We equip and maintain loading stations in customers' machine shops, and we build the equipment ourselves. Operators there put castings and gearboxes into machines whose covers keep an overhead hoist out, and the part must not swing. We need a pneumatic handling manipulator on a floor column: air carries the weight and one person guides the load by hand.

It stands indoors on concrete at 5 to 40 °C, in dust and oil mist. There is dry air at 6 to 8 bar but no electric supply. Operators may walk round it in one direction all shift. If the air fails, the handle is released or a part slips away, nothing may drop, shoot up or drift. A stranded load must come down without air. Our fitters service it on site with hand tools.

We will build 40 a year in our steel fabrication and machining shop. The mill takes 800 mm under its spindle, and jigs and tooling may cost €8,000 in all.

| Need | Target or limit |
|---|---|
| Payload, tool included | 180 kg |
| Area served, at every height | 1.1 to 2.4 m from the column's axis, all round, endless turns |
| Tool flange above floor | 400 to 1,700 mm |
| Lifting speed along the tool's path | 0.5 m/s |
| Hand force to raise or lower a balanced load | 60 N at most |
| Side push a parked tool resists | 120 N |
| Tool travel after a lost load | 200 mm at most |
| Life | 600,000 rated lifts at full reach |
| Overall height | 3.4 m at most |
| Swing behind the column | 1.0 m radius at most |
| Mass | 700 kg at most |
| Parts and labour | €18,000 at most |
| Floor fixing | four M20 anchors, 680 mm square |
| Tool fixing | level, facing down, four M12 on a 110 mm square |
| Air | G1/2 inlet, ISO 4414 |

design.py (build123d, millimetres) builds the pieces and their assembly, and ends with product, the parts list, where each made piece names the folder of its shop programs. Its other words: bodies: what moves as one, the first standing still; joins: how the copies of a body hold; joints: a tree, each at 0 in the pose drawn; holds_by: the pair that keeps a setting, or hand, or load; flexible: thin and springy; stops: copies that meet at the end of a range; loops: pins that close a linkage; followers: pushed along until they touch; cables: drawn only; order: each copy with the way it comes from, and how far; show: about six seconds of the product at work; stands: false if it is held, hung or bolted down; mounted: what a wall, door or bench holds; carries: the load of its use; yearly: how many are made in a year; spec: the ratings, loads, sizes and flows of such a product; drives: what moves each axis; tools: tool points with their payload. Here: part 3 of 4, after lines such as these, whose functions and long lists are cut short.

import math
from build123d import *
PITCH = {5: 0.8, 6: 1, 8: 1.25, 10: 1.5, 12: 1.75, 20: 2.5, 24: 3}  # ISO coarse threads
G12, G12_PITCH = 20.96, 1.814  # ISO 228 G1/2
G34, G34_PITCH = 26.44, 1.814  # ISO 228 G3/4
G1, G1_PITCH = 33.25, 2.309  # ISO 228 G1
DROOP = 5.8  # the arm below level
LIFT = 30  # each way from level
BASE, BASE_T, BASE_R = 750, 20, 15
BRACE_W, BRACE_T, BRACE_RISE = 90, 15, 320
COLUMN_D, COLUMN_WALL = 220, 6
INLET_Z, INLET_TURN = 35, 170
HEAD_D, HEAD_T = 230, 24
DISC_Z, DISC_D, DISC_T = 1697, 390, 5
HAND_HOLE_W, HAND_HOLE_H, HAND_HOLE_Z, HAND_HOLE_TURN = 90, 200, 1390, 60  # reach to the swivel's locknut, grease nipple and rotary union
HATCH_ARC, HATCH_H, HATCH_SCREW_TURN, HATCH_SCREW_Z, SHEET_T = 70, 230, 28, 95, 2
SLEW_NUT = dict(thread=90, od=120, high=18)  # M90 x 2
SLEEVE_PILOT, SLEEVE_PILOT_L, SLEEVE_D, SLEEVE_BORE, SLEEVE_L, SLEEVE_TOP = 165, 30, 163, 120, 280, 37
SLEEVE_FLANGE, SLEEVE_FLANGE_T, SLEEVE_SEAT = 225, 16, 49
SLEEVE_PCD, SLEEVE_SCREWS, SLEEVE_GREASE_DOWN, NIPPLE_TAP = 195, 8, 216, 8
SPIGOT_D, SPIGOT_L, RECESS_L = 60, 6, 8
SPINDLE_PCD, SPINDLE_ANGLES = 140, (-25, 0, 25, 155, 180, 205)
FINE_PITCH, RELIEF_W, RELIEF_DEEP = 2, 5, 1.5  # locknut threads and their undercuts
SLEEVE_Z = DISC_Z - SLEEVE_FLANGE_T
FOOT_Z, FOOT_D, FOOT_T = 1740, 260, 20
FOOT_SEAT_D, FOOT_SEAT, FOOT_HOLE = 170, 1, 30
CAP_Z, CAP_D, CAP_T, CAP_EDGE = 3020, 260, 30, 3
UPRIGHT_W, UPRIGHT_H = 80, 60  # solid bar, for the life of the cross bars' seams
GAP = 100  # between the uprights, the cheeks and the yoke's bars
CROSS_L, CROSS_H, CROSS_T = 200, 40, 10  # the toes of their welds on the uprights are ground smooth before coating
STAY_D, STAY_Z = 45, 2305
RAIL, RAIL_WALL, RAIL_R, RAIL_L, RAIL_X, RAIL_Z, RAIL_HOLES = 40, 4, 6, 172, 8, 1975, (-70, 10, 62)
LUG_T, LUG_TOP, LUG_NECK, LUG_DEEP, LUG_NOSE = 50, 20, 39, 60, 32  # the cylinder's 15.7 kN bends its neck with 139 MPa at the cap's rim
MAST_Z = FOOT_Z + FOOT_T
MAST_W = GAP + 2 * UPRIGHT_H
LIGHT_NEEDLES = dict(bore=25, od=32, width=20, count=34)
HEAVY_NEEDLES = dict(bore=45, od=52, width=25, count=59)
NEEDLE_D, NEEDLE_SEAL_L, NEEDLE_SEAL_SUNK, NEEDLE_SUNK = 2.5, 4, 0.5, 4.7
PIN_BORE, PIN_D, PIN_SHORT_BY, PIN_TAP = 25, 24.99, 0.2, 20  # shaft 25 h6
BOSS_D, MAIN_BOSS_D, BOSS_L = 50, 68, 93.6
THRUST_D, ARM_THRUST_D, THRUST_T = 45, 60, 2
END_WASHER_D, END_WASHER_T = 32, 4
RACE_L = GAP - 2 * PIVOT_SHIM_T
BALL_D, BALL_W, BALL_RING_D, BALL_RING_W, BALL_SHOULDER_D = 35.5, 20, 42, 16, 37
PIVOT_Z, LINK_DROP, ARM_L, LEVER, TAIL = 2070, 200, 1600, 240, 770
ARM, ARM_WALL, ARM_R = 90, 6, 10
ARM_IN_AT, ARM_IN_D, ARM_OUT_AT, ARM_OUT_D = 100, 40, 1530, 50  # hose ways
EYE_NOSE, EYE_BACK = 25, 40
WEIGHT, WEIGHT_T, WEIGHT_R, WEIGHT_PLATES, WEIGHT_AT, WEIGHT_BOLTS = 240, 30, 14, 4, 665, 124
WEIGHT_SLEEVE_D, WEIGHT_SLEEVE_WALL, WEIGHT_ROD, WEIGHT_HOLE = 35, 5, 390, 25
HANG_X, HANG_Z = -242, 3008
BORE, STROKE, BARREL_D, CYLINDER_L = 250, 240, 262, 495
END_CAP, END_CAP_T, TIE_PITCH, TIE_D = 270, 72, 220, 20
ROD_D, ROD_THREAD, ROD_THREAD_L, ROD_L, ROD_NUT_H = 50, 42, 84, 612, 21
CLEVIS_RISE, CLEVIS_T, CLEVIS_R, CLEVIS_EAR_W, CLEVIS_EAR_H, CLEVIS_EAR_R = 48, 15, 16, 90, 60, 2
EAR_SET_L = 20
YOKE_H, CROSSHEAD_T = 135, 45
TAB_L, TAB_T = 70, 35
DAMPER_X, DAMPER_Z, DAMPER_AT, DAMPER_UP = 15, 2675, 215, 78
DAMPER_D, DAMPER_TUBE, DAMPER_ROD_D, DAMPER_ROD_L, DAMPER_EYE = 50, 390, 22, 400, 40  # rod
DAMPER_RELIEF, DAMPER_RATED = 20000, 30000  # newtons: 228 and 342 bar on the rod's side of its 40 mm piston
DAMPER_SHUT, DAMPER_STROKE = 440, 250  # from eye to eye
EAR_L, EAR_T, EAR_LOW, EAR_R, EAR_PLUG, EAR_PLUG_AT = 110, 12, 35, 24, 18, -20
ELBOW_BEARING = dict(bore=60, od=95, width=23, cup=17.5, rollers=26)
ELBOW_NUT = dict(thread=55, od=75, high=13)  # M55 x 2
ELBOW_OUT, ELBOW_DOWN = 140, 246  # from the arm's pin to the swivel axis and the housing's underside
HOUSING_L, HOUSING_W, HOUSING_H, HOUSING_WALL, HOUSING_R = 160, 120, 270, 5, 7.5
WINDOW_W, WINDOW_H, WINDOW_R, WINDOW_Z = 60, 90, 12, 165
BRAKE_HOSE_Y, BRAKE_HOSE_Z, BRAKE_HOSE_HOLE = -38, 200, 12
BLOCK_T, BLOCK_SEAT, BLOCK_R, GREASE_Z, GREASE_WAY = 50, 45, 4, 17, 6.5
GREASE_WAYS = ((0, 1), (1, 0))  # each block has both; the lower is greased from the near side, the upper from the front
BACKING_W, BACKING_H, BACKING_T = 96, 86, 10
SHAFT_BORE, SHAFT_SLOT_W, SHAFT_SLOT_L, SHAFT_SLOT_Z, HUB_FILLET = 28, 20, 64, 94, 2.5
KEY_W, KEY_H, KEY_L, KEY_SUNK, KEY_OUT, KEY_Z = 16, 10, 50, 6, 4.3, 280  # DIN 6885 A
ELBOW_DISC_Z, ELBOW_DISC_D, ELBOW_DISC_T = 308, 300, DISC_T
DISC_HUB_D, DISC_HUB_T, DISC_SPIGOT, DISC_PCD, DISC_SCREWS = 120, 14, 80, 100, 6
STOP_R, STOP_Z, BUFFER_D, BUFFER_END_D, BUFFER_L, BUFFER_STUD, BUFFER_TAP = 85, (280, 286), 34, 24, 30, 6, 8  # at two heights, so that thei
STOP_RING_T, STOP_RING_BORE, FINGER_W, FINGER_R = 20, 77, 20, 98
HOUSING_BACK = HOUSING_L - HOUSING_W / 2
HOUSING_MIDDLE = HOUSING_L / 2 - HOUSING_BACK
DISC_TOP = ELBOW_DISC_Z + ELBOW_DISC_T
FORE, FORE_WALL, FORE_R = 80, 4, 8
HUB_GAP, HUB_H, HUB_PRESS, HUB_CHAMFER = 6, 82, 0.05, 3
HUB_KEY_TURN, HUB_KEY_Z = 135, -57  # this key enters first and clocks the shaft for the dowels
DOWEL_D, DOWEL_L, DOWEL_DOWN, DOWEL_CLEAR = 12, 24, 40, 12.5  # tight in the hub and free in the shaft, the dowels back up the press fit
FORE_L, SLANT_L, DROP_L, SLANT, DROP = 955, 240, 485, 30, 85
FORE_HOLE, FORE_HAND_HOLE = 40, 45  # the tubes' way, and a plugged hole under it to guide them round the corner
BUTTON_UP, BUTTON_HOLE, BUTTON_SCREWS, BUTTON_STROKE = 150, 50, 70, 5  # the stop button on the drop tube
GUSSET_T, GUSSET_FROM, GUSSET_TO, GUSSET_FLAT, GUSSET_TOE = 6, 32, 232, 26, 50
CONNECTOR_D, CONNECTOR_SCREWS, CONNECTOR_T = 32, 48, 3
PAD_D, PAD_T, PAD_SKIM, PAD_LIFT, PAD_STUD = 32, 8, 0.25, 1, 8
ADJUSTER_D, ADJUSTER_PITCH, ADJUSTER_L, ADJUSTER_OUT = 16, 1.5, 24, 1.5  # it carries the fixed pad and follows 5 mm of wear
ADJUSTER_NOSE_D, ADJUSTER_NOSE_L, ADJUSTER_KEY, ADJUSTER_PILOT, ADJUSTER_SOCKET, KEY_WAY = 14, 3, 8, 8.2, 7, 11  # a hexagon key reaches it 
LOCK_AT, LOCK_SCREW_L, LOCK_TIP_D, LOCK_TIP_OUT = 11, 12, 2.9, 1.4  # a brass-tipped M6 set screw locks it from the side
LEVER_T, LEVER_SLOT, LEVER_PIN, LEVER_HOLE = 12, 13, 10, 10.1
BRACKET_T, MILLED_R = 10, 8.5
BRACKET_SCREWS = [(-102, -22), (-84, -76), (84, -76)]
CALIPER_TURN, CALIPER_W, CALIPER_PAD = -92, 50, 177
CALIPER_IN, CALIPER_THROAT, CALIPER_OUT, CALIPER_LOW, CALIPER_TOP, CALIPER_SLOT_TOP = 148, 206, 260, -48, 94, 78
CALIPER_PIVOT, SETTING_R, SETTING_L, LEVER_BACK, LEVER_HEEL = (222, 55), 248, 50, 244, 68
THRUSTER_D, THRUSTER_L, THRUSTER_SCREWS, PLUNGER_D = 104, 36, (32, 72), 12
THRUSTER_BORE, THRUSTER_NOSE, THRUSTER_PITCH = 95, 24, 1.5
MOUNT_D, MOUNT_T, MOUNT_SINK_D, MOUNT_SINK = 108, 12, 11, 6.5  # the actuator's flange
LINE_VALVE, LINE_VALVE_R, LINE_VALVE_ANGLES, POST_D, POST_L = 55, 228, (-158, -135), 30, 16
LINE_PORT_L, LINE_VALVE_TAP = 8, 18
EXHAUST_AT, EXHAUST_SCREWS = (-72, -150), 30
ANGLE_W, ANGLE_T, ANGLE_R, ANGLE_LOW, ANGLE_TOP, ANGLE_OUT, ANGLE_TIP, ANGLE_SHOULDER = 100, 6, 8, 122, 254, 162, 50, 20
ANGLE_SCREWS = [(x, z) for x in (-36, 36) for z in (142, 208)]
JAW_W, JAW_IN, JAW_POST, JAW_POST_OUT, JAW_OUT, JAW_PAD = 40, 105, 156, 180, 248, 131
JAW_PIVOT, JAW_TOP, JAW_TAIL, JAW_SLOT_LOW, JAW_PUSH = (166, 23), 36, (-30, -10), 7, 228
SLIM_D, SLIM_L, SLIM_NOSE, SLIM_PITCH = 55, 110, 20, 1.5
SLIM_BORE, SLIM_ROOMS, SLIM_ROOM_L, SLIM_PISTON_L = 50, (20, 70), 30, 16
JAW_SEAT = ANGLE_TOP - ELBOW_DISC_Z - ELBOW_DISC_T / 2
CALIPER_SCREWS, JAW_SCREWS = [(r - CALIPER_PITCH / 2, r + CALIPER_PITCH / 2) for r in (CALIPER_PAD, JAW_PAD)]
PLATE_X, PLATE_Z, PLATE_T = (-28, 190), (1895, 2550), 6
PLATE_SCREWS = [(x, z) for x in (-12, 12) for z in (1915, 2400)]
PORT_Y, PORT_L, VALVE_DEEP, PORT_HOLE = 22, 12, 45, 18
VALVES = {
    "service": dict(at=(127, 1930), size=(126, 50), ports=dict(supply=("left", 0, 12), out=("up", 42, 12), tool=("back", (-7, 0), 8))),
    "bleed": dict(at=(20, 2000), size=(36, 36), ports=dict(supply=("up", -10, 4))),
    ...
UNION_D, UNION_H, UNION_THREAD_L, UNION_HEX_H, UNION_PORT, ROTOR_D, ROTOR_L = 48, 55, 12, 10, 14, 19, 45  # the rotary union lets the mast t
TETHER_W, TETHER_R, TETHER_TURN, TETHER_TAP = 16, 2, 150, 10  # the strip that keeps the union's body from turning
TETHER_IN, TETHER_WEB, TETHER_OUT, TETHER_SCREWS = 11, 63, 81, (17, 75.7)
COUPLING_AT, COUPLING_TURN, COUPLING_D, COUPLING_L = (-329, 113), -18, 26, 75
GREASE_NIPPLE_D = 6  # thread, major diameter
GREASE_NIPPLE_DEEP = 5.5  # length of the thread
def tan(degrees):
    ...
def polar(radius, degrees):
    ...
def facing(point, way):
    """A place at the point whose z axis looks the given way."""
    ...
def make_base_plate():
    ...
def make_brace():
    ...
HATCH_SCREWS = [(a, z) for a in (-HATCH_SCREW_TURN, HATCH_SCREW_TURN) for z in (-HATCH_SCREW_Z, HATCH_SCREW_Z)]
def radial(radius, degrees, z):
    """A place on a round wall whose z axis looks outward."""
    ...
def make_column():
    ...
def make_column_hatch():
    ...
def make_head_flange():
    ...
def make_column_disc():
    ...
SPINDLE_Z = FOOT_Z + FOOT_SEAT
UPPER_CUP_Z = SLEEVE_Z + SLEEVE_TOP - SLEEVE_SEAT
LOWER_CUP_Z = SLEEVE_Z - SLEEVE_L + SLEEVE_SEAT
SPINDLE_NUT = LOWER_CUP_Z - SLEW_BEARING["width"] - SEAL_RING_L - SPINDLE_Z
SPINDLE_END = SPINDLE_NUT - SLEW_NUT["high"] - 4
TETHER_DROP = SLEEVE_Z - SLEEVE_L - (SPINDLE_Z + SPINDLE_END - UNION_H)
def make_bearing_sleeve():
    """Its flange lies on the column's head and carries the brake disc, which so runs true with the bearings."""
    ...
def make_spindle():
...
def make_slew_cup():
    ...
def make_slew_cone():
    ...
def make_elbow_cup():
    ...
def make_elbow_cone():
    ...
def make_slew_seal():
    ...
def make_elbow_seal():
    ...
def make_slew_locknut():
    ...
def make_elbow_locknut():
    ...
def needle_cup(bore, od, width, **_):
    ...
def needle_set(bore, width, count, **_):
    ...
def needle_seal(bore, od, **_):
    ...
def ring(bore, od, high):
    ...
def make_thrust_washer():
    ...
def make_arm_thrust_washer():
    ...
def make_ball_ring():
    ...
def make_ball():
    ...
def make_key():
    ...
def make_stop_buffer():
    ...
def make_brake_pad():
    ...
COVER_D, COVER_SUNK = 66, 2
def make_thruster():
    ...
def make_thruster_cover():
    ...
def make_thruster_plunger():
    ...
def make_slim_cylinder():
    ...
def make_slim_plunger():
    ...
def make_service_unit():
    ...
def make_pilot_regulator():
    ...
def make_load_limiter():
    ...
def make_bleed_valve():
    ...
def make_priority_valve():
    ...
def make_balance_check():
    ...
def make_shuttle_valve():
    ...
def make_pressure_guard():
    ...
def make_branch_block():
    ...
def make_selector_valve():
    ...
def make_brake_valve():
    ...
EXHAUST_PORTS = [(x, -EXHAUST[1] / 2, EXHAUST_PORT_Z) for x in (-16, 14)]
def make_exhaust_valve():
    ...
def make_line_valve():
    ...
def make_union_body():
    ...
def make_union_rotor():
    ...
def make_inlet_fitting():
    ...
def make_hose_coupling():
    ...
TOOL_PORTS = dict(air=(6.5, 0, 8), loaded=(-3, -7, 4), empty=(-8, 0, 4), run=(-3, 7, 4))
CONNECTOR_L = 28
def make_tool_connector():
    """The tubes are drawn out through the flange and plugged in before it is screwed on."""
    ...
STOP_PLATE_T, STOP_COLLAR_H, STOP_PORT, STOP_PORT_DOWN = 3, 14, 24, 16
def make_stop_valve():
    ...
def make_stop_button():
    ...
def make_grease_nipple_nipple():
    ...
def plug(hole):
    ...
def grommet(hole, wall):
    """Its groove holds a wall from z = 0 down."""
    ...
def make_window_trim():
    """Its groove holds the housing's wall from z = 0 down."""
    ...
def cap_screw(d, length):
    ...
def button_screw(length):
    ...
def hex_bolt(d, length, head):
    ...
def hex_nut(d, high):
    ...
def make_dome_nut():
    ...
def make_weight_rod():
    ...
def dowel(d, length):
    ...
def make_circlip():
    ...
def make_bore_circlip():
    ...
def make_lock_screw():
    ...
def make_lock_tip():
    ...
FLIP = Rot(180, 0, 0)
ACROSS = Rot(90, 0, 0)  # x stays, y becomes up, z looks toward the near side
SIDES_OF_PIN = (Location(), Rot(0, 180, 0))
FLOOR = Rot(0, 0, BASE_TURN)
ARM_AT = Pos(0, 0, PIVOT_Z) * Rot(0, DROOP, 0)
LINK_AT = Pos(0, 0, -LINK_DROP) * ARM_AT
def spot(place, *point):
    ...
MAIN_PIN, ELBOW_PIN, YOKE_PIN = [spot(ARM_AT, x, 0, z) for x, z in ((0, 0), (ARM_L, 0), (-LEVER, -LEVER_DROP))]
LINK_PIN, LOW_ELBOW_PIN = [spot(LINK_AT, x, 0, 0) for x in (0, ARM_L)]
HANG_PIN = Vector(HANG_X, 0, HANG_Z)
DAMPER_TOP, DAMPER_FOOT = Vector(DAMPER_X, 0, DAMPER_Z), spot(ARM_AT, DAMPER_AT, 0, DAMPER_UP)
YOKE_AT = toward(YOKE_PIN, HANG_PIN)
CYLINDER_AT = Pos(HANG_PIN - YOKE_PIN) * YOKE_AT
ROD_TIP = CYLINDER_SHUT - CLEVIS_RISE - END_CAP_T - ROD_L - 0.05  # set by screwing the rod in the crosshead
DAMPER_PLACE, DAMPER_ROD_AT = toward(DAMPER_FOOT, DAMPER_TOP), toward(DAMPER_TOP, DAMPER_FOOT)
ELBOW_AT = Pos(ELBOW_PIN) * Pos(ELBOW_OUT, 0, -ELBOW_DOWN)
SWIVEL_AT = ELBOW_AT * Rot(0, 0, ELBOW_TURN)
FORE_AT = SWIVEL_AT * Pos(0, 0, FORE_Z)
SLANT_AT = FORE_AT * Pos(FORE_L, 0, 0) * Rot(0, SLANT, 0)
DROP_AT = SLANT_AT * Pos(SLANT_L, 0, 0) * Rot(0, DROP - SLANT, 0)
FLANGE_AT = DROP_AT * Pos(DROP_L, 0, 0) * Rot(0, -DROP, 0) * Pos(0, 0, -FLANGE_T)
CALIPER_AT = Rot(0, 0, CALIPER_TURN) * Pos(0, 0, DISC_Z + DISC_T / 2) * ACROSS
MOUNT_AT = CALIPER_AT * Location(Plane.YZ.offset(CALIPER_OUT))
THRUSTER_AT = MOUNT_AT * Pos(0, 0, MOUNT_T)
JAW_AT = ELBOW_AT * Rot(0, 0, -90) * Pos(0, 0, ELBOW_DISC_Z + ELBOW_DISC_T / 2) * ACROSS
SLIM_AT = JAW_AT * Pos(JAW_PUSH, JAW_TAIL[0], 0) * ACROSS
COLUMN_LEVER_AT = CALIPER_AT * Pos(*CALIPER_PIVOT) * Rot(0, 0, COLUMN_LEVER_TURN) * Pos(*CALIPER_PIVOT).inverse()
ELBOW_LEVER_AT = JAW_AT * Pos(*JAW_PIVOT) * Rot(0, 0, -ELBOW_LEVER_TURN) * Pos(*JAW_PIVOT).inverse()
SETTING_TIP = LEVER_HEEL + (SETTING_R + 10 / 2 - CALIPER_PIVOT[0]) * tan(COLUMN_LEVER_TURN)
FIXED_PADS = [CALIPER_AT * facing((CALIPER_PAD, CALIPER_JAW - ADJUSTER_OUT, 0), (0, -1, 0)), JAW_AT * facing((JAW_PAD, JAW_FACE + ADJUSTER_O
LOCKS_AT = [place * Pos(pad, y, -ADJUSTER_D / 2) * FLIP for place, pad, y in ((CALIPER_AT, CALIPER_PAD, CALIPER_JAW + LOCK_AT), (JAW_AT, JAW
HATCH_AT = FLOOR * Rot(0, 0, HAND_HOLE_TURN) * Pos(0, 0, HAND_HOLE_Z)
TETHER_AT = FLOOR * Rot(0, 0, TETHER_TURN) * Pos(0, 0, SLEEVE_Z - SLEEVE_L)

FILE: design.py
UNION_AT = FLOOR * Rot(0, 0, TETHER_TURN) * Pos(0, 0, SPINDLE_Z + SPINDLE_END)
COVER_AT = ELBOW_AT * Pos(HOUSING_MIDDLE, HOUSING_W / 2, HOUSING_H / 2) * Rot(-90, 0, 0)
BUTTON_AT = DROP_AT * Pos(DROP_L - BUTTON_UP, FORE / 2, 0) * Rot(-90, 0, 0)
RAIL_AT = Pos(RAIL_X, -(MAST_W + RAIL) / 2, RAIL_Z)
INLET_AT = FLOOR * radial(COLUMN_D / 2, INLET_TURN, BASE_T + INLET_Z)
COUPLING_PLACE = facing((*COUPLING_AT, BASE_T + COUPLING_D / 2), (*polar(1, COUPLING_TURN), 0))
BLOCKING_AT, SILENCER_AT = [CYLINDER_AT * Pos(0, END_CAP / 2, z) * Rot(-90, 0, 0) for z in PORT_LEVELS]
BOOSTER_AT = BLOCKING_AT * Pos(BLOCKING_OUT, 0, BLOCKING_UP) * Rot(0, 90, 0)
LINE_VALVES_AT = [Rot(0, 0, a) * Pos(LINE_VALVE_R, 0, MAST_Z - POST_L) for a in LINE_VALVE_ANGLES]
EXHAUST_PLACE = Pos(*EXHAUST_AT, MAST_Z)
PLATE_Y = MAST_W / 2 + PLATE_T
VALVE_AT = {name: Pos(v["at"][0], PLATE_Y, v["at"][1]) for name, v in VALVES.items()}
BLOCKS_AT = [ELBOW_AT * FLIP, ELBOW_AT * Pos(0, 0, HOUSING_H)]

GROMMETS = {"Foot grommet": (FOOT_HOLE, FOOT_T - RECESS_L), "Inlet grommet": (ARM_IN_D, ARM_WALL), "Outlet grommet": (ARM_OUT_D, ARM_WALL),
            "Elbow grommet": (BRAKE_HOSE_HOLE, HOUSING_WALL)}

# The five pivots that run on needles, packed with grease for life, then the cylinder's eye, each with the width of its fork
PIVOTS = [(Pos(p) * ACROSS, w) for p, w in ((MAIN_PIN, MAST_W), (LINK_PIN, MAST_W), (ELBOW_PIN, FORK_W), (LOW_ELBOW_PIN, FORK_W), (YOKE_PIN, FORK_W), (HANG_PIN, MAST_W))]
HEAVY, LIGHT = (0, 2), (1, 3, 4)
HEAVY_AT, LIGHT_AT, BEARINGS_AT = [[PIVOTS[k][0] * s for k in pivots for s in SIDES_OF_PIN] for pivots in (HEAVY, LIGHT, range(5))]
HEAVY_CUP, LIGHT_CUP = [Pos(0, 0, BOSS_L / 2 - NEEDLE_SUNK - size["width"] / 2) for size in (HEAVY_NEEDLES, LIGHT_NEEDLES)]
SEAL_PLACE, THRUST_PLACE = Pos(0, 0, BOSS_L / 2 - NEEDLE_SEAL_SUNK) * FLIP, Pos(0, 0, RACE_L / 2 - THRUST_T)
PIN_ENDS = [p * s * Pos(0, 0, w / 2) for p, w in PIVOTS for s in SIDES_OF_PIN]
DAMPER_PINS = [Pos(p) * ACROSS for p in (DAMPER_TOP, DAMPER_FOOT)]
WEIGHT_SIDES = [ARM_AT * Pos(-WEIGHT_AT, 0, 0) * ACROSS * s * Pos(0, 0, ARM / 2) for s in SIDES_OF_PIN]
WEIGHT_ENDS = [p * Pos(way * WEIGHT_BOLTS / 2, 0, WEIGHT_PLATES * WEIGHT_T) for p in WEIGHT_SIDES for way in (-1, 1)]
SLEW_BEARINGS = [Pos(0, 0, UPPER_CUP_Z), Pos(0, 0, LOWER_CUP_Z) * FLIP]
ELBOW_BEARINGS = [p * Pos(0, 0, -BLOCK_SEAT) for p in BLOCKS_AT]

if __name__ == "__main__":
    brace, plate, eye, cheek, shim = make_brace(), make_weight_plate(), make_link_eye(), make_cheek(), make_pivot_shim()
    light_cup, light_needles, light_seal = needle_cup(**LIGHT_NEEDLES), needle_set(**LIGHT_NEEDLES), needle_seal(**LIGHT_NEEDLES)
    heavy_cup, heavy_needles, heavy_seal = needle_cup(**HEAVY_NEEDLES), needle_set(**HEAVY_NEEDLES), needle_seal(**HEAVY_NEEDLES)
    thrust, end_washer, end_screw, key = make_thrust_washer(), make_end_washer(), button_screw(20), make_key()
    pad, nipple, circlip, spacer, dome_nut = make_brake_pad(), make_grease_nipple_nipple(), make_circlip(), make_damper_spacer(), make_dome_nut()
    slew_cone, elbow_cone, valve_screw, cover_screw = make_slew_cone(), make_elbow_cone(), cap_screw(5, 50), cap_screw(5, 10)
    assembly = Compound(children=[
        FLOOR * make_base_plate(),  # Base plate-1
        FLOOR * Pos(0, 0, BASE_T) * make_column(),  # Column-1
        HATCH_AT * make_column_hatch(),  # Column hatch-1
        *[HATCH_AT * radial(COLUMN_D / 2 + SHEET_T, a, z) * cover_screw for a, z in HATCH_SCREWS],  # Hatch screw
        *[FLOOR * Rot(0, 0, 45 + 90 * k) * Pos(COLUMN_D / 2 + BRACE_RISE / 2, 0, BASE_T + BRACE_RISE / 2) * Rot(0, 45, 0) * Pos(0, 0, -BRACE_W / 2) * Rot(-90, 0, 0) * brace for k in range(4)],  # Brace
        FLOOR * Pos(0, 0, SLEEVE_Z - HEAD_T) * make_head_flange(),  # Head flange-1
        FLOOR * Pos(0, 0, DISC_Z) * make_column_disc(),  # Column brake disc-1
        FLOOR * Pos(0, 0, SLEEVE_Z) * make_bearing_sleeve(),  # Bearing sleeve-1
        *[FLOOR * p * Pos(0, 0, DISC_Z + DISC_T) * hex_bolt(12, 40, 7.5) for p in PolarLocations(SLEEVE_PCD / 2, SLEEVE_SCREWS)],  # Sleeve screw
        *[p * make_slew_cup() for p in SLEW_BEARINGS],  # Column bearing cup
        *[p * slew_cone for p in SLEW_BEARINGS],  # Column bearing cone
        *[p * Pos(0, 0, SLEEVE_SEAT - 1) * FLIP * make_slew_seal() for p in SLEW_BEARINGS],  # Column seal
        Pos(0, 0, SPINDLE_Z) * make_spindle(),  # Spindle-1
        Pos(0, 0, SPINDLE_Z + SPINDLE_NUT) * make_seal_ring(),  # Seal ring-1
        Pos(0, 0, SPINDLE_Z + SPINDLE_NUT) * FLIP * make_slew_locknut(),  # Spindle locknut-1
        INLET_AT * make_inlet_fitting(),  # Inlet fitting-1
        COUPLING_PLACE * make_hose_coupling(),  # Hose coupling-1
        Pos(0, 0, FOOT_Z) * make_mast_foot(),  # Mast foot-1
        Pos(0, 0, MAST_Z) * grommet(*GROMMETS["Foot grommet"]),  # Foot grommet-1
        *[Pos(*polar(SPINDLE_PCD / 2, a), MAST_Z) * cap_screw(12, 35) for a in SPINDLE_ANGLES],  # Mast screw
        UNION_AT * make_union_body(),  # Rotary union body-1
        UNION_AT * make_union_rotor(),  # Rotary union rotor-1
        TETHER_AT * make_union_tether(),  # Union tether-1
        *[TETHER_AT * Pos(r, 0, -down - SHEET_T) * FLIP * cover_screw for r, down in zip(TETHER_SCREWS, (TETHER_DROP, 0))],  # Tether screw
        Pos(0, -(GAP + UPRIGHT_H) / 2, MAST_Z) * make_near_upright(),  # Near upright-1
        Pos(0, (GAP + UPRIGHT_H) / 2, MAST_Z) * make_far_upright(),  # Far upright-1
        *[Pos(way * (UPRIGHT_W + CROSS_T) / 2, 0, MAST_Z + CROSS_H / 2) * make_cross_bar() for way in (-1, 1)],  # Cross bar
        Pos(0, 0, STAY_Z) * ACROSS * make_stay(),  # Mast stay-1
        RAIL_AT * make_side_rail(),  # Side rail-1
        *[RAIL_AT * Rot(0, way * 90, 0) * Pos(0, 0, RAIL_L / 2) * make_rail_cap() for way in (-1, 1)],  # Rail cap
        Pos(0, 0, CAP_Z) * make_mast_cap(),  # Mast cap-1
        Pos(0, LUG_T / 2, CAP_Z) * ACROSS * make_cylinder_lug(),  # Cylinder lug-1
        *[Pos(0, way * (GAP + LUG_T) / 4, CAP_Z - LUG_DEEP / 2) * make_lug_packer() for way in (-1, 1)],  # Lug packer
        PIVOTS[5][0] * make_ball_ring(),  # Lug bearing outer ring-1
        PIVOTS[5][0] * make_ball(),  # Lug bearing inner ring-1
        PIVOTS[5][0] * Pos(0, 0, BALL_RING_W / 2 + 0.05) * make_bore_circlip(),  # Lug circlip-1
        Pos(HANG_X, 0, CAP_Z + LUG_TOP) * nipple,  # Grease nipple-1
        *[p * facing((0, 0, -GREASE_Z), (x, y, 0)) * Pos(0, 0, HOUSING_W / 2) * nipple for p, (x, y) in zip(BLOCKS_AT, GREASE_WAYS)],  # Grease nipple
        FLOOR * radial(SLEEVE_D / 2, HAND_HOLE_TURN, SLEEVE_Z - SLEEVE_GREASE_DOWN) * nipple,  # Grease nipple-4
        ARM_AT * make_main_arm(),  # Main arm-1
        ARM_AT * facing((ARM_IN_AT, ARM / 2, 0), (0, 1, 0)) * grommet(*GROMMETS["Inlet grommet"]),  # Inlet grommet-1
        ARM_AT * Pos(ARM_OUT_AT, 0, -ARM / 2) * FLIP * grommet(*GROMMETS["Outlet grommet"]),  # Outlet grommet-1
        ARM_AT * ACROSS * make_main_boss(),  # Main boss-1
        ARM_AT * Pos(ARM_L, 0, 0) * ACROSS * make_arm_head(),  # Arm head-1
        Pos(YOKE_PIN) * ACROSS * make_pivot_boss(),  # Pivot boss-1
        *[ARM_AT * Pos(x, 0, 0) * ACROSS * make_weight_sleeve() for x in WEIGHT_HOLES],  # Weight sleeve

        *[ARM_AT * Pos(DAMPER_AT, y, 0) * ACROSS * make_damper_lug() for y in (-ARM / 2, ARM / 2 + EAR_T)],  # Damper lug
        *[p * Pos(0, 0, k * WEIGHT_T) * plate for p in WEIGHT_SIDES for k in range(WEIGHT_PLATES)],  # Counterweight plate
        *[ARM_AT * Pos(x, -WEIGHT_ROD / 2, 0) * ACROSS * make_weight_rod() for x in WEIGHT_HOLES],  # Weight rod
        *[p * ring(25, 44, 4) for p in WEIGHT_ENDS],  # Weight washer
        *[p * Pos(0, 0, 4) * dome_nut for p in WEIGHT_ENDS],  # Dome nut
        LINK_AT * Pos(EYE_BACK, 0, 0) * make_lower_link(),  # Lower link-1
        *[LINK_AT * Pos(x, 0, 0) * ACROSS * s * eye for x, s in zip((0, ARM_L), SIDES_OF_PIN)],  # Link eye
        *[p * LIGHT_CUP * light_cup for p in LIGHT_AT],  # Needle bearing cup
        *[p * LIGHT_CUP * light_needles for p in LIGHT_AT],  # Needle bearing rollers
        *[p * SEAL_PLACE * light_seal for p in LIGHT_AT],  # Pivot seal
        *[p * THRUST_PLACE * thrust for p in LIGHT_AT],  # Thrust washer
        *[p * HEAVY_CUP * heavy_cup for p in HEAVY_AT],  # Arm bearing cup
        *[p * HEAVY_CUP * heavy_needles for p in HEAVY_AT],  # Arm bearing rollers
        *[p * SEAL_PLACE * heavy_seal for p in HEAVY_AT],  # Arm seal
        *[p * THRUST_PLACE * make_arm_thrust_washer() for p in HEAVY_AT],  # Arm thrust washer
        *[PIVOTS[k][0] * make_pivot_sleeve() for k in HEAVY],  # Pivot sleeve
        *[p * Pos(0, 0, RACE_L / 2) * shim for p in BEARINGS_AT],  # Pivot shim
        *[p * make_long_pin() for p, w in PIVOTS if w == MAST_W],  # Long pin
        *[p * make_short_pin() for p, w in PIVOTS if w == FORK_W],  # Short pin
        *[p * end_washer for p in PIN_ENDS],  # End washer
        *[p * Pos(0, 0, END_WASHER_T) * end_screw for p in PIN_ENDS],  # Pin screw
        CYLINDER_AT * make_cylinder_barrel(),  # Lift cylinder barrel-1
        YOKE_AT * Pos(0, 0, ROD_TIP) * make_piston_rod(),  # Lift cylinder rod-1
        CYLINDER_AT * Pos(0, 0, -CLEVIS_RISE) * make_clevis_plate(),  # Clevis plate-1
        *[CYLINDER_AT * Pos(0, way * CLEVIS_EAR_Y, PIN_D / 2 + EAR_SET_L) * hex_bolt(6, EAR_SET_L, 4) for way in (-1, 1)],  # Ear set screw
        *[CYLINDER_AT * Pos(x, y, CLEVIS_T - CLEVIS_RISE) * hex_bolt(20, 40, 12.5) for x, y in TIE_HOLES],  # Clevis bolt
        BLOCKING_AT * make_blocking_valve(),  # Blocking valve-1
        BOOSTER_AT * make_booster(),  # Balance regulator-1
        SILENCER_AT * make_silencer(),  # Silencer-1
        YOKE_AT * Pos(0, 0, YOKE_H) * hex_nut(ROD_THREAD, ROD_NUT_H),  # Rod nut-1
        YOKE_AT * Pos(0, 0, YOKE_H) * make_crosshead(),  # Crosshead-1
        *[YOKE_AT * ACROSS * s * Pos(0, 0, GAP / 2) * make_yoke_bar() for s in SIDES_OF_PIN],  # Yoke bar
        YOKE_AT * Pos(0, (FORK_W + TAB_L) / 2, YOKE_H - TAB_T / 2) * make_yoke_tab(),  # Yoke tab-1
        DAMPER_PLACE * make_damper_tube(),  # Damper tube-1
        DAMPER_ROD_AT * make_damper_rod(),  # Damper rod-1
        DAMPER_PINS[0] * make_upper_damper_pin(),  # Upper damper pin-1
        DAMPER_PINS[1] * make_lower_damper_pin(),  # Lower damper pin-1
        *[p * s * Pos(0, 0, w / 2 + 0.25) * spacer for p, w in zip(DAMPER_PINS, DAMPER_EYES[::-1]) for s in SIDES_OF_PIN],  # Damper spacer
        *[p * s * Pos(0, 0, w / 2 + 0.05) * circlip for p, w in zip(DAMPER_PINS, CLIP_SPANS) for s in SIDES_OF_PIN],  # Circlip
        ELBOW_AT * make_elbow_housing(),  # Elbow housing-1
        ELBOW_AT * facing((HOUSING_W / 2, BRAKE_HOSE_Y, BRAKE_HOSE_Z), (1, 0, 0)) * grommet(*GROMMETS["Elbow grommet"]),  # Elbow grommet-1
        ELBOW_AT * Pos(-HOUSING_BACK, 0, WINDOW_Z) * Rot(0, -90, 0) * make_window_trim(),  # Window trim-1
        COVER_AT * make_housing_cover(),  # Housing cover-1
        *[COVER_AT * Pos(x, z, SHEET_T) * cap_screw(5, 8) for x, z in COVER_HOLES],  # Cover screw
        ELBOW_AT * Pos(0, HOUSING_WALL + BACKING_T - HOUSING_W / 2, BACKING_Z) * ACROSS * make_backing_plate(),  # Backing plate-1
        *[p * make_bearing_block() for p in BLOCKS_AT],  # Bearing block
        Pos(ELBOW_PIN) * ACROSS * Pos(0, 0, GAP / 2) * cheek,  # Cheek-1
        Pos(LOW_ELBOW_PIN) * Rot(-90, 0, 0) * Pos(0, 0, GAP / 2) * cheek,  # Cheek-2
        *[p * make_elbow_cup() for p in ELBOW_BEARINGS],  # Elbow bearing cup
        *[p * elbow_cone for p in ELBOW_BEARINGS],  # Elbow bearing cone
        *[p * Pos(0, 0, -1) * FLIP * make_elbow_seal() for p in BLOCKS_AT],  # Elbow seal
        ELBOW_AT * make_stop_post(),  # Stop post-1
        *[ELBOW_AT * facing(*seat) * make_stop_buffer() for seat in BUFFER_SEATS],  # Stop buffer
        SWIVEL_AT * make_elbow_shaft(),  # Elbow shaft-1
        SWIVEL_AT * Pos(KEY_SUNK - ELBOW_NUT["thread"] / 2, 0, KEY_Z) * Rot(0, -90, 0) * key,  # Key-1
        SWIVEL_AT * Rot(0, 0, HUB_KEY_TURN) * Pos(ELBOW_BEARING["bore"] / 2 - KEY_SUNK, 0, HUB_KEY_Z) * Rot(0, 90, 0) * key,  # Key-2
        SWIVEL_AT * Pos(0, 0, ELBOW_DISC_Z) * Rot(0, 0, 180) * make_disc_hub(),  # Disc hub-1
        SWIVEL_AT * Pos(0, 0, ELBOW_DISC_Z) * make_elbow_disc(),  # Elbow brake disc-1
        *[SWIVEL_AT * p * Pos(0, 0, DISC_TOP) * cap_screw(8, 35) for p in PolarLocations(DISC_PCD / 2, DISC_SCREWS, start_angle=30)],  # Disc screw
        SWIVEL_AT * Pos(0, 0, DISC_TOP) * make_elbow_locknut(),  # Elbow locknut-1
        SWIVEL_AT * Pos(0, 0, SHAFT_TOP) * plug(SHAFT_BORE),  # Shaft plug-1
        SWIVEL_AT * Pos(0, 0, ELBOW_DISC_Z - DISC_HUB_T - STOP_RING_T) * Rot(0, 0, -90) * make_stop_ring(),  # Stop ring-1
        SWIVEL_AT * Pos(0, 0, -HUB_GAP) * make_forearm_hub(),  # Forearm hub-1
        *[SWIVEL_AT * Pos(0, 0, -HUB_GAP - DOWEL_DOWN) * ACROSS * s * Pos(0, 0, FORE / 2 - DOWEL_L - 1) * dowel(DOWEL_D, DOWEL_L) for s in SIDES_OF_PIN],  # Hub dowel
        FORE_AT * make_forearm_tube(),  # Forearm tube-1
        FORE_AT * Pos(0, 0, -FORE / 2) * FLIP * plug(FORE_HAND_HOLE),  # Forearm plug-1
        FORE_AT * Pos(-FORE / 2, 0, 0) * Rot(0, 90, 0) * make_forearm_cap(),  # Forearm cap-1
        *[FORE_AT * Pos(0, y, 0) * ACROSS * make_gusset() for y in (-FORE / 2, FORE / 2 + GUSSET_T)],  # Gusset
        SLANT_AT * make_slant_tube(),  # Slant tube-1
        DROP_AT * make_drop_tube(),  # Drop tube-1
        FLANGE_AT * make_tool_flange(),  # Tool flange-1
        FLANGE_AT * make_tool_connector(),  # Tool connector-1
        *[FLANGE_AT * Pos(way * CONNECTOR_SCREWS / 2, 0, -CONNECTOR_T) * FLIP * cover_screw for way in (-1, 1)],  # Connector screw
        BUTTON_AT * make_stop_valve(),  # Stop valve-1
        BUTTON_AT * make_stop_button(),  # Stop button-1
        *[BUTTON_AT * Pos(way * BUTTON_SCREWS / 2, 0, STOP_PLATE_T) * cover_screw for way in (-1, 1)],  # Button screw
        Pos(0, 0, MAST_Z) * make_brake_bracket(),  # Brake bracket-1
        *[Pos(x, y, MAST_Z + BRACKET_T) * cap_screw(10, 25) for x, y in BRACKET_SCREWS + CALIPER_HOLES],  # Bracket screw
        *[Pos(x, y, MAST_Z) * make_valve_post() for x, y in POST_HOLES],  # Valve post
        LINE_VALVES_AT[0] * make_line_valve(),  # Brake regulator-1
        LINE_VALVES_AT[1] * make_line_valve(),  # Brake throttle-1
        *[Pos(x, y, MAST_Z + BRACKET_T) * cap_screw(10, 40) for x, y in POST_HOLES],  # Post screw
        EXHAUST_PLACE * make_exhaust_valve(),  # Quick exhaust valve-1
        *[Pos(x, y, MAST_Z + BRACKET_T) * cap_screw(6, 20) for x, y in EXHAUST_HOLES],  # Exhaust screw
        CALIPER_AT * make_column_caliper(),  # Column caliper-1
        *[p * FLIP * make_pad_adjuster() for p in FIXED_PADS],  # Pad adjuster
        *[p * make_lock_screw() for p in LOCKS_AT],  # Lock screw
        *[p * make_lock_tip() for p in LOCKS_AT],  # Lock screw tip
        COLUMN_LEVER_AT * Pos(0, 0, -LEVER_T / 2) * make_column_lever(),  # Column brake lever-1
        CALIPER_AT * Pos(*CALIPER_PIVOT, -CALIPER_W / 2) * dowel(LEVER_PIN, CALIPER_W),  # Column lever pin-1
        FIXED_PADS[0] * pad,  # Brake pad-1
        COLUMN_LEVER_AT * facing((CALIPER_PAD, COLUMN_LEVER_SEAT, 0), (0, 1, 0)) * pad,  # Brake pad-2
        CALIPER_AT * facing((SETTING_R, SETTING_TIP + SETTING_L, 0), (0, 1, 0)) * hex_bolt(10, SETTING_L, 6.4),  # Setting screw-1
        CALIPER_AT * facing((SETTING_R, CALIPER_TOP, 0), (0, 1, 0)) * hex_nut(10, 8.4),  # Setting nut-1
        THRUSTER_AT * make_thruster(),  # Column brake actuator-1
        THRUSTER_AT * Pos(0, 0, THRUSTER_L - COVER_SUNK) * make_thruster_cover(),  # Column brake actuator cover-1
        THRUSTER_AT * make_thruster_plunger(),  # Column brake plunger-1
        MOUNT_AT * make_actuator_flange(),  # Actuator flange-1
        *[MOUNT_AT * Pos(y, z, MOUNT_T - MOUNT_SINK) * cap_screw(6, 20) for y, z in THRUSTER_HOLES],  # Actuator screw
        ELBOW_AT * make_elbow_bracket(),  # Elbow bracket-1
        *[ELBOW_AT * facing((x, -HOUSING_W / 2 - ANGLE_T, z), (0, -1, 0)) * cap_screw(8, 20) for x, z in ANGLE_SCREWS],  # Elbow bracket screw
        JAW_AT * make_elbow_caliper(),  # Elbow caliper-1
        *[JAW_AT * facing((r, JAW_SEAT - ANGLE_T, 0), (0, -1, 0)) * cap_screw(8, 20) for r in JAW_SCREWS],  # Caliper screw
        ELBOW_LEVER_AT * Pos(0, 0, -LEVER_T / 2) * make_elbow_lever(),  # Elbow brake lever-1
        JAW_AT * Pos(*JAW_PIVOT, -JAW_W / 2) * dowel(LEVER_PIN, JAW_W),  # Elbow lever pin-1
        FIXED_PADS[1] * pad,  # Brake pad-3
        ELBOW_LEVER_AT * facing((JAW_PAD, ELBOW_LEVER_SEAT, 0), (0, -1, 0)) * pad,  # Brake pad-4
        SLIM_AT * make_slim_cylinder(),  # Elbow brake actuator-1
        SLIM_AT * make_slim_plunger(),  # Elbow brake plunger-1
        Pos(0, PLATE_Y, MAST_Z) * ACROSS * make_valve_plate(),  # Valve plate-1
        *[facing((x, PLATE_Y, z), (0, 1, 0)) * cap_screw(6, 12) for x, z in PLATE_SCREWS],  # Plate screw
        VALVE_AT["service"] * make_service_unit(),  # Service unit-1
        VALVE_AT["brake"] * make_brake_valve(),  # Brake valve-1
        VALVE_AT["branch"] * make_branch_block(),  # Branch block-1
        *[VALVE_AT[name] * make_pilot_regulator() for name in ("empty", "loaded")],  # Pilot regulator
        VALVE_AT["selector"] * make_selector_valve(),  # Selector valve-1
        VALVE_AT["limiter"] * make_load_limiter(),  # Load limiter-1
        VALVE_AT["guard"] * make_pressure_guard(),  # Pressure guard-1
        VALVE_AT["bleed"] * make_bleed_valve(),  # Bleed valve-1
        VALVE_AT["priority"] * make_priority_valve(),  # Priority valve-1
        VALVE_AT["check"] * make_balance_check(),  # Balance check valve-1
        VALVE_AT["shuttle"] * make_shuttle_valve(),  # Shuttle valve-1
        *[facing((x, PLATE_Y + VALVE_DEEP, z), (0, 1, 0)) * valve_screw for x, z in VALVE_HOLES],  # Valve screw
    ])

YELLOW, BRIGHT = "#f5ec12 paint", "zinc steel"
S355, S235 = "structural steel S355", "mild steel S235"


def copies(name, first, last=None):
    """The first copies of a piece, or those from one number to another."""
    return [f"{name}-{k}" for k in (range(first, last + 1) if last else range(1, first + 1))]


def one(*names):
    return [f"{name}-1" for name in names]


def made(material, finish, *names, **more):
    return {name: {"folder": name.lower().replace(" ", "_"), "material": material, "finish": finish, **more} for name in names}


def bought(name, material, finish, grams, *threads):
    return {"bought": name, "material": material, "finish": finish, "grams": grams, **({"threads": list(threads)} if threads else {})}


def thread(male, d, pitch, start, end):
    start, end = [(0, 0, z) if isinstance(z, (int, float)) else z for z in (start, end)]
    return {"male": male, "d": d, "pitch": pitch, "from": start, "to": end}


def way(place, *direction):
    return spot(place, *direction) - place.position


def hinge(name, on, moves, at, axis, span=None):
    return {"name": name, "type": "hinge", "on": on, "moves": moves, "at": at, "axis": axis, **({"range": span} if span else {})}


def slide(name, on, moves, at, axis, span):
    return {"name": name, "type": "slide", "on": on, "moves": moves, "at": at, "axis": axis, "range": span}


def put(names, source=None, travel=60):
    return {"put": [names] if isinstance(names, str) else names, **({"from": source, "travel": travel} if source is not None else {})}


def hose(d, finish, *corners):
    """A hose along (body, point) corners."""
    bodies, points = [c[0] for c in corners], [Vector(c[1]) for c in corners]
    legs = [b - a for a, b in zip(points, points[1:])]
    ways = [leg.normalized() for leg in legs]
    needs = [0] + [4 * d * tan(a.get_angle(b) / 2) for a, b in zip(ways, ways[1:])] + [0]
    room = [min(1, (leg.length - 1) / (a + b or 1)) for leg, a, b in zip(legs, needs, needs[1:])]
    through = [(bodies[0], points[0], ways[0])]
    for k in range(1, len(points) - 1):
        cut = needs[k] * min(room[k - 1], room[k])
        through += [(bodies[k], points[k] - ways[k - 1] * cut, ways[k - 1]), (bodies[k], points[k] + ways[k] * cut, ways[k])]
    return {"d": d, "finish": finish, "through": through + [(bodies[-1], points[-1], ways[-1])]}


def port(valve, name, out=0):
    """A point in line with a valve's port, so far beyond its mouth."""
    point, looks = port_place(valve, name)
    return "mast", VALVE_AT[valve].position + point + looks * (PORT_L + out)


def line_port(k, side, out=0):
    """The same for the two valves beside the column's disc."""
    return "mast", spot(LINE_VALVES_AT[k], 0, side * (LINE_VALVE / 2 + LINE_PORT_L + out), -LINE_VALVE / 2)


def exhaust_port(k, out=0):
    return "mast", spot(EXHAUST_PLACE * Pos(EXHAUST_PORTS[k]), 0, -PORT_L - out, 0)


def barrel_port(place, mouth, out=0):
    """The same for the two valves on the lift cylinder."""
    return "barrel", spot(place, 0, mouth[0] + out, mouth[1])


def riser(valve, name, turn, place, mouth, out, clear=(0, 0)):
    """From a port on the valve plate straight up behind the mast, then across behind the cylinder to one of its valves. clear starts it further out and up, to pass another valve."""
    start = port(valve, name)[1] + Vector(0, *clear)
    return [("mast", start), ("mast", (start.X, start.Y, turn)), barrel_port(place, mouth, out), barrel_port(place, mouth)]


def button_port(side, out=0):
    return "forearm", spot(BUTTON_AT, side * (STOP_PORT + out), 0, -STOP_PORT_DOWN)


def arm_run(valve, name, plane, loop, entry, lane, level):
    """From a port behind the valve plate round a slack loop into the arm, along it, and through a second loop into the elbow housing."""
    start, inlet = port(valve, name)[1], spot(ARM_AT, ARM_IN_AT + entry[0], plane, entry[1])
    x, first, last = loop
    return [("mast", p) for p in (start, (start.X, plane, start.Z), (x, plane, first), (x, plane, last), (inlet.X, plane, last))] + [("arm", inlet)] + [
        ("arm", spot(ARM_AT, x, lane, z)) for x, z in ((ARM_IN_AT + entry[0], entry[1]), (ARM_OUT_AT - 14, 0))] + [
        ("elbow", spot(ELBOW_AT, x, lane, z)) for x, z in ((-ELBOW_OUT - 42, 110), (-HOUSING_BACK - 18, level), (-HOUSING_BACK + 14, level))]


COIL, COIL_BACK, COIL_DROP, COIL_CORNERS = 40, 70, 6, 11  # its reach from the shaft's axis, further at the back; its fall in a quarter turn


def tool_run(name, level, slot):
    """Three loose turns round the elbow shaft, then through it and the forearm into the drop tube."""
    x, y, _ = TOOL_PORTS[name]
    corners = [(-COIL, -COIL)] + [[(-COIL_BACK, -COIL), (COIL, -COIL), (COIL, COIL), (-COIL_BACK, COIL)][k % 4] for k in range(1, COIL_CORNERS)]
    coil = [("elbow", spot(ELBOW_AT, *corner, level - k * COIL_DROP)) for k, corner in enumerate(corners)]
    return coil + [("forearm", p) for p in (spot(SWIVEL_AT, -52, y, slot + 25), spot(SWIVEL_AT, x, y, slot - 22), spot(FORE_AT, x, y, x), spot(SLANT_AT, 0, y, x), spot(DROP_AT, 0, y, x))]


def tool_end(name):
    x, y, _ = TOOL_PORTS[name]
    return [("forearm", spot(FLANGE_AT, x, y, z)) for z in (60, CONNECTOR_L)]


CUP, NEEDLES, SEAL, WASHER = range(4)
BEARING_PIECES = {HEAVY: ("Arm bearing cup", "Arm bearing rollers", "Arm seal", "Arm thrust washer"), LIGHT: ("Needle bearing cup", "Needle bearing rollers", "Pivot seal", "Thrust washer")}


def pair(name, k):
    """The near and the far copy at a pivot."""
    return copies(name, 2 * k + 1, 2 * k + 2)


def bearing(k, *parts):
    """Those pieces of a needle pivot's two bearings."""
    kind = HEAVY if k in HEAVY else LIGHT
    return [copy for part in parts for copy in pair(BEARING_PIECES[kind][part], kind.index(k))]


def race(k):
    return [f"Pivot sleeve-{HEAVY.index(k) + 1}"] if k in HEAVY else []


def pivot_bodies(*pivots):
    """What stays with the fork at these pivots. The needles, which roll between race and cup, count with it"""
    return [copy for k in pivots for copy in pair("End washer", k) + pair("Pin screw", k) + (bearing(k, NEEDLES, WASHER) + pair("Pivot shim", k) + race(k) if k < 5 else [])]


def needles(*pivots):
    """Cups and seals go in from both sides, and on the arm the sleeve with its thrust washers."""
    steps = []
    for k in pivots:
        steps += [put(bearing(k, *parts)[side::2], source, 40) for side, source in enumerate((NEAR, FAR)) for parts in ((CUP, NEEDLES), (SEAL,))]
        if k in HEAVY:
            steps += [put(race(k), NEAR, 110)] + [put(washer, source, 15) for washer, source in zip(bearing(k, WASHER), (NEAR, FAR))]
    return steps


def pinned(k, pin, source=None):
    """Thrust washers, shims, pin, end washers and screws of one pivot."""
    steps = [put(bearing(k, WASHER), source, 90)] if k in LIGHT else []
    steps += [put(pair("Pivot shim", k), source, 90)] if source else []
    return steps + [put(pin, NEAR, 240)] + [put(pair(name, k)[side], side_way, 30) for side, side_way in enumerate((NEAR, FAR)) for name in ("End washer", "Pin screw")]


ABOVE, BELOW, NEAR, FAR, FRONT, BEHIND = (0, 0, 1), (0, 0, -1), (0, -1, 0), (0, 1, 0), (1, 0, 0), (-1, 0, 0)
ALONG_ARM, ALONG_ROD, ALONG_DAMPER = way(ARM_AT, 1, 0, 0), way(YOKE_AT, 0, 0, 1), way(DAMPER_PLACE, 0, 0, 1)
CALIPER_OUTWARD, CALIPER_ACROSS, FORE_SIDE = way(CALIPER_AT, 1, 0, 0), way(CALIPER_AT, 0, 0, 1), way(FORE_AT, 0, 1, 0)
LIFT_RANGE = [DROOP - LIFT, DROOP + LIFT]
DAMPER_OUT = (DAMPER_TOP - DAMPER_FOOT).length - DAMPER_SHUT
ROD_OUT = (HANG_PIN - YOKE_PIN).length - ROD_TIP - ROD_L - CLEVIS_RISE - END_CAP_T
LIMIT_BAR, GUARD_BAR, PRIORITY_BAR, BALANCE_BAR = 3.2, 4.5, 5, 0.15
LIFT_TORQUE = round(LIMIT_BAR / 10 * math.pi * BORE**2 / 4 * LEVER / 1000)  # with the arm level; it lifts 115% of the rated load
THRUSTER_SPRING, SLIM_SPRING = 3000, 1400  # 6 bar gives 4180 N on the one's piston and 2220 N on the other's two
CYLINDER = "low-friction tie-rod air cylinder 250 x 240, cushioned at both ends, 29450 N at 6 bar"
DAMPER = (f"speed-locking hydraulic damper 40/{DAMPER_ROD_D} with eyes, stroke {DAMPER_STROKE}, rated {DAMPER_RATED} N: drag 150 N, locks both ways above 0.09 m/s and without air, "
          f"relief valves slip both ways at {DAMPER_RELIEF} N, 6 mm release port, hand screw")
THRUSTER = f"spring-applied, air-released brake actuator, piston {THRUSTER_BORE}, {THRUSTER_SPRING} N, opens at 4.3 bar, 10 bar"
SLIM = f"spring-applied, air-released tandem brake cylinder {SLIM_BORE} x 14, {SLIM_SPRING} N, opens at 3.8 bar, 10 bar"
LOCK_SCREW = f"set screw with brass tip M6 x {LOCK_SCREW_L}, socket 3"
STOP_VALVE = "latching mushroom stop valve 3/2 on a flange, vents when pressed, 4 mm tube, 10 bar"
UNION = "rotary union on ball bearings, one passage, G3/4, 12 mm tube, 10 bar"
NEEDLE = "full-complement drawn cup needle bearing HN2520, 25 x 32 x 20"
ARM_NEEDLE = "full-complement drawn cup needle bearing HN4525, 45 x 52 x 25"
SPHERICAL = "sealed spherical plain bearing GE25ES-2RS, 25 x 42 x 20, 48 kN, 240 kN at rest"
SLEW_TAPER, ELBOW_TAPER = "taper roller bearing 32018, 90 x 140 x 32", "taper roller bearing 32012, 60 x 95 x 23"
BLACK, BLUE, YELLOW_TUBE = "black rubber", "blue plastic", "#f5ec12 plastic"

product = {
    "name": "Column-mounted pneumatic handling manipulator, 180 kg",
    "yearly": 40,
    "pieces": {
        **made(S355, YELLOW, "Column", "Head flange", "Mast foot", "Near upright", "Far upright", "Mast cap", "Cylinder lug", "Lug packer", "Main arm", "Pivot boss", "Damper lug", "Lower link", "Link eye",
               "Crosshead", "Yoke bar", "Elbow housing", "Bearing block", "Cheek", "Forearm hub", "Forearm tube", "Gusset", "Slant tube", "Drop tube", "Tool flange", "Main boss", "Arm head", "Stop post"),
        **made(S235, YELLOW, "Base plate", "Brace", "Cross bar", "Mast stay", "Side rail", "Weight sleeve", "Counterweight plate", "Yoke tab", "Backing plate", "Forearm cap",
               "Rail cap", "Column hatch", "Housing cover"),
        **made(S355, BRIGHT, "Bearing sleeve", "Stop ring", "Column brake lever", "Elbow brake lever", "Actuator flange"),
        **made(S235, BRIGHT, "Brake bracket", "Elbow bracket", "Valve plate", "Damper spacer", "Union tether"),
        **made("free-cutting steel 11SMnPb30", BRIGHT, "End washer", "Valve post"),
        **made("steel C45", BRIGHT, "Disc hub", "Seal ring"),
        **made("alloy steel 42CrMo4", "blackened steel", "Spindle", "Elbow shaft"),  # bought quenched and tempered, as are the damper's pins
        **made("alloy steel 42CrMo4", BRIGHT, "Upper damper pin", "Lower damper pin"),
        **made("hardened shaft steel", "ground steel", "Long pin", "Short pin", "Pivot sleeve"),
        **made("stainless steel 304", "stainless steel", "Pivot shim"),
        **made("stainless steel 420", "stainless steel", "Column brake disc", "Elbow brake disc"),
        **made("aluminium 6061-T6", "anodised aluminium", "Column caliper", threads=[
            thread(False, ADJUSTER_D, ADJUSTER_PITCH, *[(CALIPER_PAD, CALIPER_JAW + deep, 0) for deep in (0, ADJUSTER_L)]),
            thread(False, 10, PITCH[10], *[(SETTING_R, y, 0) for y in (CALIPER_TOP, CALIPER_SLOT_TOP)])]),
        **made("aluminium 6061-T6", "anodised aluminium", "Elbow caliper", threads=[thread(False, ADJUSTER_D, ADJUSTER_PITCH, *[(JAW_PAD, JAW_FACE - deep, 0) for deep in (0, ADJUSTER_L)])]),
        **made("free-cutting steel 11SMnPb30", BRIGHT, "Pad adjuster", threads=[thread(True, ADJUSTER_D, ADJUSTER_PITCH, ADJUSTER_NOSE_L, ADJUSTER_L)]),
        **made("aluminium 6061-T6", "#e2e3e6 paint", "Clevis plate"),
        "Lift cylinder barrel": bought(CYLINDER, "aluminium", "#e2e3e6 paint", 24000, *[thread(False, 20, 2.5, (x, y, -CLEVIS_RISE), (x, y, -CLEVIS_RISE - 30)) for x, y in TIE_HOLES],
                                       *[thread(False, G1, G1_PITCH, (0, END_CAP / 2, z), (0, END_CAP / 2 - 20, z)) for z in PORT_LEVELS]),
        "Lift cylinder rod": bought(CYLINDER, "chromed steel C45", "chrome", 12000, thread(True, ROD_THREAD, 2, 0, ROD_THREAD_L)),
        "Rod nut": bought("piston rod nut M42x2", "steel", BRIGHT, 360, thread(False, ROD_THREAD, 2, 0, ROD_NUT_H)),

        "Blocking valve": bought("air-piloted blocking valve G1 to G3/4, shut at rest, 6 mm pilot, two 4 mm taps on its G1 side behind 1 mm orifices, 10 bar", "brass", "nickel", 750, thread(True, G1, G1_PITCH, 0, -16),
                                 thread(False, G34, G34_PITCH, (BLOCKING_OUT, 0, BLOCKING_UP), (BLOCKING_OUT - NIPPLE_L - 3, 0, BLOCKING_UP))),
        "Silencer": bought("sintered silencer G1", "bronze", "brass", 140, thread(True, G1, G1_PITCH, 0, -14)),
        "Damper tube": bought(DAMPER, "steel", "black paint", 3200),
        "Damper rod": bought(DAMPER, "steel", "chrome", 1300),
        "Column bearing cup": bought(SLEW_TAPER, "bearing steel 100Cr6", "ground steel", 550),
        "Column bearing cone": bought(SLEW_TAPER, "bearing steel 100Cr6", "ground steel", 1200),
        "Elbow bearing cup": bought(ELBOW_TAPER, "bearing steel 100Cr6", "ground steel", 190),
        "Elbow bearing cone": bought(ELBOW_TAPER, "bearing steel 100Cr6", "ground steel", 400),
        "Column seal": bought("rotary shaft seal 110 x 140 x 12, type A, nbr", "rubber", BLACK, 130),
        "Elbow seal": bought("rotary shaft seal 75 x 95 x 10, type A, nbr", "rubber", BLACK, 60),
        "Spindle locknut": bought("self-locking bearing nut KMK 18, M90x2", "steel", "blackened steel", 640, thread(False, SLEW_NUT["thread"], FINE_PITCH, 0, SLEW_NUT["high"])),
        "Elbow locknut": bought("self-locking bearing nut KMK 11, M55x2", "steel", BRIGHT, 190, thread(False, ELBOW_NUT["thread"], FINE_PITCH, 0, ELBOW_NUT["high"])),
        "Needle bearing cup": bought(NEEDLE, "case-hardened sheet steel", "bright steel", 18),
        "Needle bearing rollers": bought(NEEDLE, "bearing steel 100Cr6", "bright steel", 22),
        "Thrust washer": bought("sintered bronze thrust washer 25 x 45 x 2", "sintered bronze", "bronze", 15),
        "Pivot seal": bought("rotary shaft seal 25 x 32 x 4, type G with one lip, nbr", "rubber", BLACK, 2),
        "Arm bearing cup": bought(ARM_NEEDLE, "case-hardened sheet steel", "bright steel", 36),
        "Arm bearing rollers": bought(ARM_NEEDLE, "bearing steel 100Cr6", "bright steel", 50),
        "Arm thrust washer": bought("sintered bronze thrust washer 45 x 60 x 2", "sintered bronze", "bronze", 17),
        "Arm seal": bought("rotary shaft seal 45 x 52 x 4, type G with one lip, nbr", "rubber", BLACK, 3),
        "Lug bearing outer ring": bought(SPHERICAL, "bearing steel 100Cr6", "blackened steel", 62),
        "Lug bearing inner ring": bought(SPHERICAL, "bearing steel 100Cr6", "blackened steel", 58),
        "Lug circlip": bought("bore circlip DIN 472 42 x 1.75, groove 44.5 x 1.85", "spring steel", "blackened steel", 5.4) | {"flexible": True},
        "Key": bought("parallel key DIN6885 A 16 x 10 x 50, steel C45", "steel C45", "bright steel", 58),
        "Circlip": bought("shaft circlip DIN 471 20 x 1.2, groove 19 x 1.3", "spring steel", "blackened steel", 1.3) | {"flexible": True},
        "Grease nipple": bought("grease nipple M6, DIN 71412 A, straight", "zinc steel", BRIGHT, 3.1, thread(True, GREASE_NIPPLE_D, 1, -GREASE_NIPPLE_DEEP, 0)),
        "Shaft plug": bought("rubber blanking plug 28", "rubber", BLACK, 4),
        "Forearm plug": bought("rubber blanking plug 45", "rubber", BLACK, 9),
        **{name: bought(f"open rubber grommet for a {hole} mm hole in a {wall} mm wall", "rubber", BLACK, round(hole / 7)) for name, (hole, wall) in GROMMETS.items()},
        "Brake pad": bought("brake pad 32 x 8 on a steel back, stud M6", "friction lining", "dark grey", 30, thread(True, 6, 1, 0, -PAD_STUD)),
        "Lock screw": bought(LOCK_SCREW, "steel, 45H", "blackened steel", 1.6, thread(True, 6, 1, LOCK_TIP_OUT, LOCK_SCREW_L)),
        "Lock screw tip": bought(LOCK_SCREW, "brass", "brass", 0.16),
        "Window trim": bought("rubber edge trim for a 5 mm wall, 270 long", "rubber", BLACK, 9),
        "Stop buffer": bought("elastomer profile buffer 34 x 30, stud M6, stroke 14, 48 J a blow and 87 J at most", "rubber", BLACK, 22, thread(True, 6, 1, 0, -BUFFER_STUD)),
        "Column brake actuator": bought(THRUSTER, "steel", "black paint", 1100, thread(True, THRUSTER_NOSE, THRUSTER_PITCH, 0, 1 - MOUNT_T)),
        "Column brake actuator cover": bought(THRUSTER, "aluminium", "aluminium", 55),
        "Column brake plunger": bought(THRUSTER, "steel", "chrome", 500),
        "Elbow brake actuator": bought(SLIM, "aluminium", "#e2e3e6 paint", 520, thread(True, SLIM_NOSE, SLIM_PITCH, 0, JAW_TAIL[0] - JAW_TAIL[1])),
        "Elbow brake plunger": bought(SLIM, "steel", "chrome", 300),
        "Service unit": bought("air service unit G3/8: lockable shut-off with bleed, 40 micron filter, regulator, gauge and a non-return valve on the tool's outlet, 10 bar", "aluminium", "grey paint", 750),
        "Pressure guard": bought(f"pressure sequence valve 3/2, set to vent below {GUARD_BAR} bar, 6 mm tube, 10 bar", "aluminium", "anodised aluminium", 80),
        "Priority valve": bought(f"pressure sequence valve G3/8, sealed, throttles to keep {PRIORITY_BAR} bar at its inlet, 12 mm tube, 10 bar", "aluminium", "grey paint", 260),
        "Balance check valve": bought(f"differential pressure valve 3/2 with a spring-centred diaphragm, vents unless its two 4 mm signals lie within {BALANCE_BAR} bar, 6 mm tube, 10 bar",
                                      "aluminium", "grey paint", 380),
        "Shuttle valve": bought("shuttle valve, 4 and 6 mm tube, 10 bar", "aluminium", "anodised aluminium", 90),
        "Brake valve": bought("air-piloted valve 3/2 with four 6 mm outlets, 4 mm pilot, vented at rest, 10 bar", "aluminium", "anodised aluminium", 300),
        "Stop valve": bought(STOP_VALVE, "aluminium", YELLOW, 110),
        "Stop button": bought(STOP_VALVE, "PA6", "red plastic", 18),
        "Branch block": bought("push-in distributor, 12 mm through and three 6 mm outlets, 10 bar", "aluminium", "anodised aluminium", 300),
        "Pilot regulator": bought("precision pressure regulator 0.1 to 8 bar, 6 mm tube", "aluminium", "grey paint", 170),
        "Selector valve": bought("bistable impulse valve 5/2 with detent, 6 mm tube, two 4 mm pilots, one of them teed, 10 bar", "aluminium", "anodised aluminium", 240),
        "Load limiter": bought(f"tamper-proof pressure regulator with backflow, fixed at {LIMIT_BAR} bar, 6 mm tube, 4 mm gauge port, 10 bar", "aluminium", "grey paint", 120),
        "Bleed valve": bought("hand bleed valve with silencer, 4 mm tube, 10 bar", "aluminium", "grey paint", 110),
        "Balance regulator": bought("air-piloted precision regulator with full-flow relief, outlet G3/4, 12 mm supply, 6 mm pilot, 10 bar", "aluminium", "grey paint", 700, thread(True, G34, G34_PITCH, 0, -NIPPLE_L)),
        "Quick exhaust valve": bought("quick exhaust valve with silencer, 6 mm tube, 10 bar", "aluminium", "black paint", 200, *[thread(False, 6, 1, (x, 0, 0), (x, 0, -14)) for x in (-EXHAUST_SCREWS / 2, EXHAUST_SCREWS / 2)]),
        **{name: bought(kind, "aluminium", "black paint", 330, thread(False, 10, 1.5, 0, -LINE_VALVE_TAP)) for name, kind in (
            ("Brake regulator", "pressure regulator with backflow, 6 mm tube, 10 bar"), ("Brake throttle", "one-way flow control valve, 6 mm tube, 10 bar"))},
        "Rotary union body": bought(UNION, "brass", "nickel", 450, thread(False, 5, PITCH[5], *[(TETHER_SCREWS[0], 0, up - UNION_H) for up in (0, TETHER_TAP)])),
        "Rotary union rotor": bought(UNION, "stainless steel", "stainless steel", 140, thread(True, G34, G34_PITCH, 0, UNION_THREAD_L)),
        "Inlet fitting": bought("bulkhead hose fitting G1/2, hose DN9 to 12 mm tube, 10 bar", "brass", "black paint", 70, thread(True, G12, G12_PITCH, 0, -10)),
        "Hose coupling": bought("air hose quick coupling DN 7.2 with its plug, 16 bar", "steel", "chrome", 130),
        "Tool connector": bought("flanged multi-tube air connector, one 8 mm tube with a non-return valve and three 4 mm tubes, 10 bar", "aluminium", "anodised aluminium", 60),
        # Screws are grade 8.8 or better and are set with medium threadlocker.
        **{name: {"bought": standard, "finish": BRIGHT} for name, standard in {
            "Sleeve screw": "ISO4017 M12x40", "Mast screw": "ISO4762 M12x35", "Pin screw": "ISO7380 M10x20", "Clevis bolt": "ISO4017 M20x40", "Weight rod": f"ROD M24x{WEIGHT_ROD}", "Weight washer": "ISO7089 M24",
            "Dome nut": "DIN1587 M24", "Ear set screw": f"ISO4017 M6x{EAR_SET_L}", "Disc screw": "ISO4762 M8x35", "Hub dowel": "ISO2338 12x24", "Bracket screw": "ISO4762 M10x25", "Post screw": "ISO4762 M10x40",
            "Exhaust screw": "ISO4762 M6x20", "Column lever pin": "ISO2338 10x50", "Elbow lever pin": "ISO2338 10x40", "Setting screw": "ISO4017 M10x50", "Setting nut": "ISO4032 M10",
            "Actuator screw": "ISO4762 M6x20", "Elbow bracket screw": "ISO4762 M8x20", "Caliper screw": "ISO4762 M8x20", "Plate screw": "ISO4762 M6x12", "Valve screw": "ISO4762 M5x50",
            "Cover screw": "ISO4762 M5x8", **dict.fromkeys(("Hatch screw", "Tether screw", "Connector screw", "Button screw"), "ISO4762 M5x10")}.items()},
    },
    "bodies": {
        "column": one("Base plate"),
